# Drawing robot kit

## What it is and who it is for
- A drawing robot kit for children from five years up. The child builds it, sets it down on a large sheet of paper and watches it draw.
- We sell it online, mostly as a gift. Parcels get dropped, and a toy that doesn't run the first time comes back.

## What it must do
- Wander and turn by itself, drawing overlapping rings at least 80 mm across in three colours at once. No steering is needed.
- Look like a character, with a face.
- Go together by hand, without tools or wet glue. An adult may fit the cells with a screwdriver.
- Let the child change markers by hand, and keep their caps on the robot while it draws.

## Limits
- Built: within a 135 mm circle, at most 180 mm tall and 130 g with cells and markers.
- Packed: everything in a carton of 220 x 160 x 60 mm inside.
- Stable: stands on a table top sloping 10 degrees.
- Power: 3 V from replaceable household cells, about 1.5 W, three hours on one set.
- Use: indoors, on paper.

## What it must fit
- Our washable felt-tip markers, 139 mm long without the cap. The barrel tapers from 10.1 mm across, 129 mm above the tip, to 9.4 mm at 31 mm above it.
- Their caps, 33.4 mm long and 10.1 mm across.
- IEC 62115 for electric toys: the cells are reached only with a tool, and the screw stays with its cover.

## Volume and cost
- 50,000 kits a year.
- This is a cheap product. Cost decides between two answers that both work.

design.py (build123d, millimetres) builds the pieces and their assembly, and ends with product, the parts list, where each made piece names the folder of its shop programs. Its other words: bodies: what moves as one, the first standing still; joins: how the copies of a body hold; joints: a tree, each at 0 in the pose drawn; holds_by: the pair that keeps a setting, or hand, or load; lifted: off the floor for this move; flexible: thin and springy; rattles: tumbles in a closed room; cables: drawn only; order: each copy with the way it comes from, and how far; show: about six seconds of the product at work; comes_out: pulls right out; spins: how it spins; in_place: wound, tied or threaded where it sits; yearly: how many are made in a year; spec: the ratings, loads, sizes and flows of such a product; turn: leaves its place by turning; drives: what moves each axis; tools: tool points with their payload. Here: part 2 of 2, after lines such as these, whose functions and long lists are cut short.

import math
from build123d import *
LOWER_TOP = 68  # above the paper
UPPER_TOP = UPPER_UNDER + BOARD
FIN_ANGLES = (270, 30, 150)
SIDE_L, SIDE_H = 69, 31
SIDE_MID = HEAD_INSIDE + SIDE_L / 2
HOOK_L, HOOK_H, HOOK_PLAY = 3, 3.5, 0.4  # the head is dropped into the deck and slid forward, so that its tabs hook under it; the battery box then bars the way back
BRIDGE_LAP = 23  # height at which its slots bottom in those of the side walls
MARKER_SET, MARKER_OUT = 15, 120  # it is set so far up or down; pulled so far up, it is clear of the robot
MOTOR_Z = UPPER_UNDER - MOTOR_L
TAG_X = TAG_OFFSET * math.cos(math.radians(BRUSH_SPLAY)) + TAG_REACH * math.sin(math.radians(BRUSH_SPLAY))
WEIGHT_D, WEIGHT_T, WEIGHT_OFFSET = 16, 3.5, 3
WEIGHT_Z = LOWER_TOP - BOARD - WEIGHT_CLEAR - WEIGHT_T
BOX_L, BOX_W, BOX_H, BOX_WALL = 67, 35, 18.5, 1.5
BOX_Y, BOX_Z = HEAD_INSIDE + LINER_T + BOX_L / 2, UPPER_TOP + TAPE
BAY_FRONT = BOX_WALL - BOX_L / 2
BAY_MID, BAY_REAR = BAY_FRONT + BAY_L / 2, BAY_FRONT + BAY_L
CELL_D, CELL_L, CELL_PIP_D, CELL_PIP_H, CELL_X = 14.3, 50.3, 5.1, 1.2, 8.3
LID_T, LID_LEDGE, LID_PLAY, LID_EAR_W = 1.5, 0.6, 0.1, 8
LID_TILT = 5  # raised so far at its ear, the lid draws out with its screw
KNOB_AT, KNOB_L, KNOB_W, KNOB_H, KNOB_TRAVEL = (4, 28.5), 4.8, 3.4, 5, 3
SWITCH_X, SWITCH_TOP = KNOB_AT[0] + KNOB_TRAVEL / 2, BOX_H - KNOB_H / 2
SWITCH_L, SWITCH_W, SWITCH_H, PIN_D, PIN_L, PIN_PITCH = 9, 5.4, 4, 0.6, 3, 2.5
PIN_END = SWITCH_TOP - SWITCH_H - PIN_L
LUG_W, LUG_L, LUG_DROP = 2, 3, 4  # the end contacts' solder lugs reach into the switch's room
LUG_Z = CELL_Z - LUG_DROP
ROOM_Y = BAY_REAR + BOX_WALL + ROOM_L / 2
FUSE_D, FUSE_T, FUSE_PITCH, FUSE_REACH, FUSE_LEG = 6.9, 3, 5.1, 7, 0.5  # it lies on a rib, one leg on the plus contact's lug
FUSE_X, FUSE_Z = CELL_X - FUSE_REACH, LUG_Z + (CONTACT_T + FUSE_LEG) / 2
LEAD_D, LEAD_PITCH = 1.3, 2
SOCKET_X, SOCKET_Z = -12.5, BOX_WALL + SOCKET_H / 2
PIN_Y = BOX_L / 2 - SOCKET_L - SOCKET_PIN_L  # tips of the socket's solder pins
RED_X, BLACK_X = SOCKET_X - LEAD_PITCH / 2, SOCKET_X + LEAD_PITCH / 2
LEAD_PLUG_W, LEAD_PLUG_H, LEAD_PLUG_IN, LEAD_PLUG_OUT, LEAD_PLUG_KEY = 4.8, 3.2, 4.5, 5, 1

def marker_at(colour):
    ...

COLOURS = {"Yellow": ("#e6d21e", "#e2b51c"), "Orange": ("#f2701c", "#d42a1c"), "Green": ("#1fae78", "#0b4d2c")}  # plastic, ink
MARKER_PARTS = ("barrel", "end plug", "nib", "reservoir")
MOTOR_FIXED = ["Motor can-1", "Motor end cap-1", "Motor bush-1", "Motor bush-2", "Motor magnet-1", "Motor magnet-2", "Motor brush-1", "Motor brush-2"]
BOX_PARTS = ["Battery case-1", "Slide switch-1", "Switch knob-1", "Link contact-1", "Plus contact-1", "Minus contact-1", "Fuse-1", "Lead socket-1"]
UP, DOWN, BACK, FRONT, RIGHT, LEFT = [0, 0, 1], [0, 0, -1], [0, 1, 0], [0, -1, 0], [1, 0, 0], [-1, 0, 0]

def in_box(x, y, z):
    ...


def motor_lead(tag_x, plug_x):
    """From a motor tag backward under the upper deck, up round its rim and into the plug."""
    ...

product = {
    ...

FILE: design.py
    "bodies": {
        "frame": ["Lower deck-1", "Upper deck-1"],
        "rotor": ["Motor rotor-1", "Off-centre weight-1"],
        "bridge": ["Head bridge-1"],
        "knob": ["Switch knob-1"],
        "plug": ["Lead plug-1"],
        **{f"{c.lower()} marker": [f"{c} {part}-1" for part in MARKER_PARTS] for c in COLOURS},
    },
    "joins": [
        *[[f"Fin-{k}", deck, "press"] for k in (1, 2, 3) for deck in ("Lower deck-1", "Upper deck-1")],
        *[[f"Head side-{k}", "Upper deck-1", "press"] for k in (1, 2)],
        *[["Head liner-1", panel, "glue"] for panel in ("Head front-1", "Head side-1", "Head side-2")],
        ["Eye back-1", "Head front-1", "glue"],  # the eye and the pad are self-adhesive
        ["Box pad-1", "Upper deck-1", "glue"], ["Battery case-1", "Box pad-1", "glue"],
        ["Motor seat-1", "Lower deck-1", "press"], ["Motor can-1", "Motor seat-1", "press"],
        ["Motor end cap-1", "Upper deck-1", "press"],
        ["Slide switch-1", "Battery case-1", "press"], ["Fuse-1", "Plus contact-1", "solder"],
        *[["Capacitor-1", f"Motor brush-{k}", "solder"] for k in (1, 2)],
        ["Potting-1", "Motor can-1", "glue"], ["Potting-1", "Motor end cap-1", "glue"],
        ["Off-centre weight-1", "Motor rotor-1", "press"],
        *[[f"{c} cap-1", "Battery lid-1", "rests"] for c in COLOURS],
    ],
    "joints": [
        {"name": "motor", "type": "hinge", "on": "frame", "moves": "rotor", "at": [0, 0, MOTOR_Z], "axis": UP},
        {"name": "plug", "type": "slide", "on": "frame", "moves": "plug", "at": in_box(SOCKET_X, BOX_L / 2, SOCKET_Z), "axis": BACK, "range": [0, 2 * LEAD_PLUG_IN],
         "comes_out": True, "holds_by": ["Lead plug-1", "Lead socket-1"]},
        {"name": "bridge", "type": "slide", "on": "frame", "moves": "bridge", "at": [0, SIDE_MID, UPPER_TOP + BRIDGE_LAP], "axis": UP, "range": [0, SIDE_H + 1],
         "comes_out": True, "holds_by": ["Head bridge-1", "Head side-1"]},
        {"name": "switch", "type": "slide", "on": "frame", "moves": "knob", "at": [KNOB_AT[0], BOX_Y + KNOB_AT[1], BOX_Z + BOX_H], "axis": [1, 0, 0], "range": [0, KNOB_TRAVEL],
         "holds_by": ["Switch knob-1", "Slide switch-1"]},
        # Both decks grip each marker, and it can also be twisted in its holes
        *[{"name": f"{c.lower()} marker", "type": "slide", "on": "frame", "moves": f"{c.lower()} marker", "at": marker_at(c)[:2] + [LOWER_TOP], "axis": UP, "range": [-MARKER_SET, MARKER_OUT],
           "comes_out": True, "lifted": True, "holds_by": [f"{c} barrel-1", "Lower deck-1"]} for c in COLOURS],
    ],
    "drives": [{"joint": "motor", "by": ["Motor can-1", "Motor rotor-1"], "rated": 0.0007, "peak": 0.0035, "speed": 9000 * 6}],
    "tools": [{"on": f"{c} nib-1", "at": marker_at(c), "payload_kg": 0} for c in COLOURS],
    "spins": {"axis": UP, "at": [0, 0, 0]},
    # One rail: 3 V from two AA cells in series; 0.45 A running at about 9000 rpm. Stalled, the 2.1 ohm loop takes 1.4 A from fresh cells
    # and still 1 A at 1.2 V a cell with a warm winding, which trips the fuse; so does a short anywhere outside the box.
    # Plus contact - fuse - slide switch - socket, all shut in the box - plug - red lead - left motor tag; right tag - black lead - plug - socket - minus contact.
    # 100 nF lies across the tags, under the potting. The switch is the only stop; there is no driver, brake, encoder or sensor.
    "cables": [
        {"d": PIN_D, "finish": "red plastic", "through": [
            ["frame", in_box(CELL_X, ROOM_Y + FUSE_PITCH / 2, FUSE_Z), UP],
            ["frame", in_box(SWITCH_X + PIN_PITCH, KNOB_AT[1], PIN_END), [0, -1, 1]]]},
        {"d": PIN_D, "finish": "red plastic", "through": [
            ["frame", in_box(SWITCH_X, KNOB_AT[1], PIN_END), [-2, -2, -1]],
            ["frame", in_box(0, PIN_Y, PIN_END - PIN_D), LEFT],
            ["frame", in_box(-CELL_X, PIN_Y, PIN_END - PIN_D), LEFT],
            ["frame", in_box(RED_X, PIN_Y, SOCKET_Z), DOWN]]},
        {"d": PIN_D, "finish": "black plastic", "through": [
            ["frame", in_box(-CELL_X - LUG_W / 2, BAY_REAR + LUG_L, LUG_Z), LEFT],
            ["frame", in_box(BLACK_X, PIN_Y, SOCKET_Z), [-1, 0, -1]]]},
        {"d": LEAD_D, "finish": "red plastic", "through": motor_lead(-TAG_X, RED_X)},
        {"d": LEAD_D, "finish": "black plastic", "through": motor_lead(TAG_X, BLACK_X)},
    ],
    "order": [
        {"put": ["Lower deck-1"]},
        {"group": "motor", "steps": [  # on the bench: capacitor and both leads are soldered on and potted, then the seat is pressed on
            {"put": MOTOR_FIXED + ["Motor rotor-1"]},
            {"put": ["Capacitor-1"], "from": DOWN, "travel": 30},
            {"put": ["Potting-1"], "in_place": "poured"},
            {"put": ["Motor seat-1"], "from": DOWN, "travel": 15}]},
        {"put": ["@motor"], "from": UP, "travel": 20},
        {"put": ["Off-centre weight-1"], "from": DOWN, "travel": 15},
        {"put": ["Upper deck-1"], "from": UP, "travel": 20},
        *[{"put": [f"Fin-{k}"], "from": [math.cos(math.radians(a)), math.sin(math.radians(a)), 0], "travel": 40} for k, a in enumerate(FIN_ANGLES, 1)],
        {"group": "head", "steps": [
            {"put": ["Head liner-1"]},
            {"put": ["Head front-1"], "from": FRONT, "travel": 10},
            {"put": ["Head side-1"], "from": LEFT, "travel": 10},
            {"put": ["Head side-2"], "from": RIGHT, "travel": 10}]},
        {"put": ["@head"], "path": [[0, HOOK_L + HOOK_PLAY / 2, 0], [0, 0, 20]]},
        {"group": "battery box", "steps": [
            {"put": BOX_PARTS},
            {"put": ["Box pad-1"], "from": DOWN, "travel": 10}]},
        {"put": ["@battery box"], "from": UP, "travel": 55},
        {"put": ["Lead plug-1"], "from": BACK, "travel": 20},
        {"put": ["Cell-1", "Cell-2"], "from": UP, "travel": 55},
        {"put": ["Battery lid-1"], "turn": {"at": in_box(0, BAY_FRONT, BOX_H - LID_T), "axis": RIGHT, "angle": LID_TILT}, "path": [[0, 2, 0], [0, 0, 40]]},
        {"put": ["Lid screw-1"], "from": UP, "travel": 20},
        {"put": ["Head bridge-1"], "from": UP, "travel": 40},
        {"put": ["Eye back-1", "Eye dome-1", "Pupil-1"], "from": FRONT, "travel": 15},
        *[{"put": [f"{c} {part}-1" for part in MARKER_PARTS], "from": UP, "travel": 100} for c in COLOURS],
        *[{"put": [f"{c} cap-1"], "from": UP, "travel": 35} for c in COLOURS],
    ],
    "show": [
        {"move": {"yellow marker": MARKER_SET}, "seconds": 0.4},
        {"move": {"yellow marker": 0, "orange marker": MARKER_SET}, "seconds": 0.4},
        {"move": {"orange marker": 0, "green marker": MARKER_SET}, "seconds": 0.4},
        {"move": {"green marker": 0, "switch": KNOB_TRAVEL}, "seconds": 0.4},
        {"move": {"motor": 14400, "spin": 450}, "seconds": 4.5, "steady": True},
        {"move": {"switch": 0}, "seconds": 0.3},
    ],
    "spec": {"size": [120, 120, 150], "grams": 110, "volts": 3, "watts": 1.5, "run_hours": 3,
             "loads": [{"on": "Off-centre weight-1", "newtons": 2.7, "way": [1, 0, 0], "at": [WEIGHT_OFFSET, 0, WEIGHT_Z + WEIGHT_T / 2]}]},
}
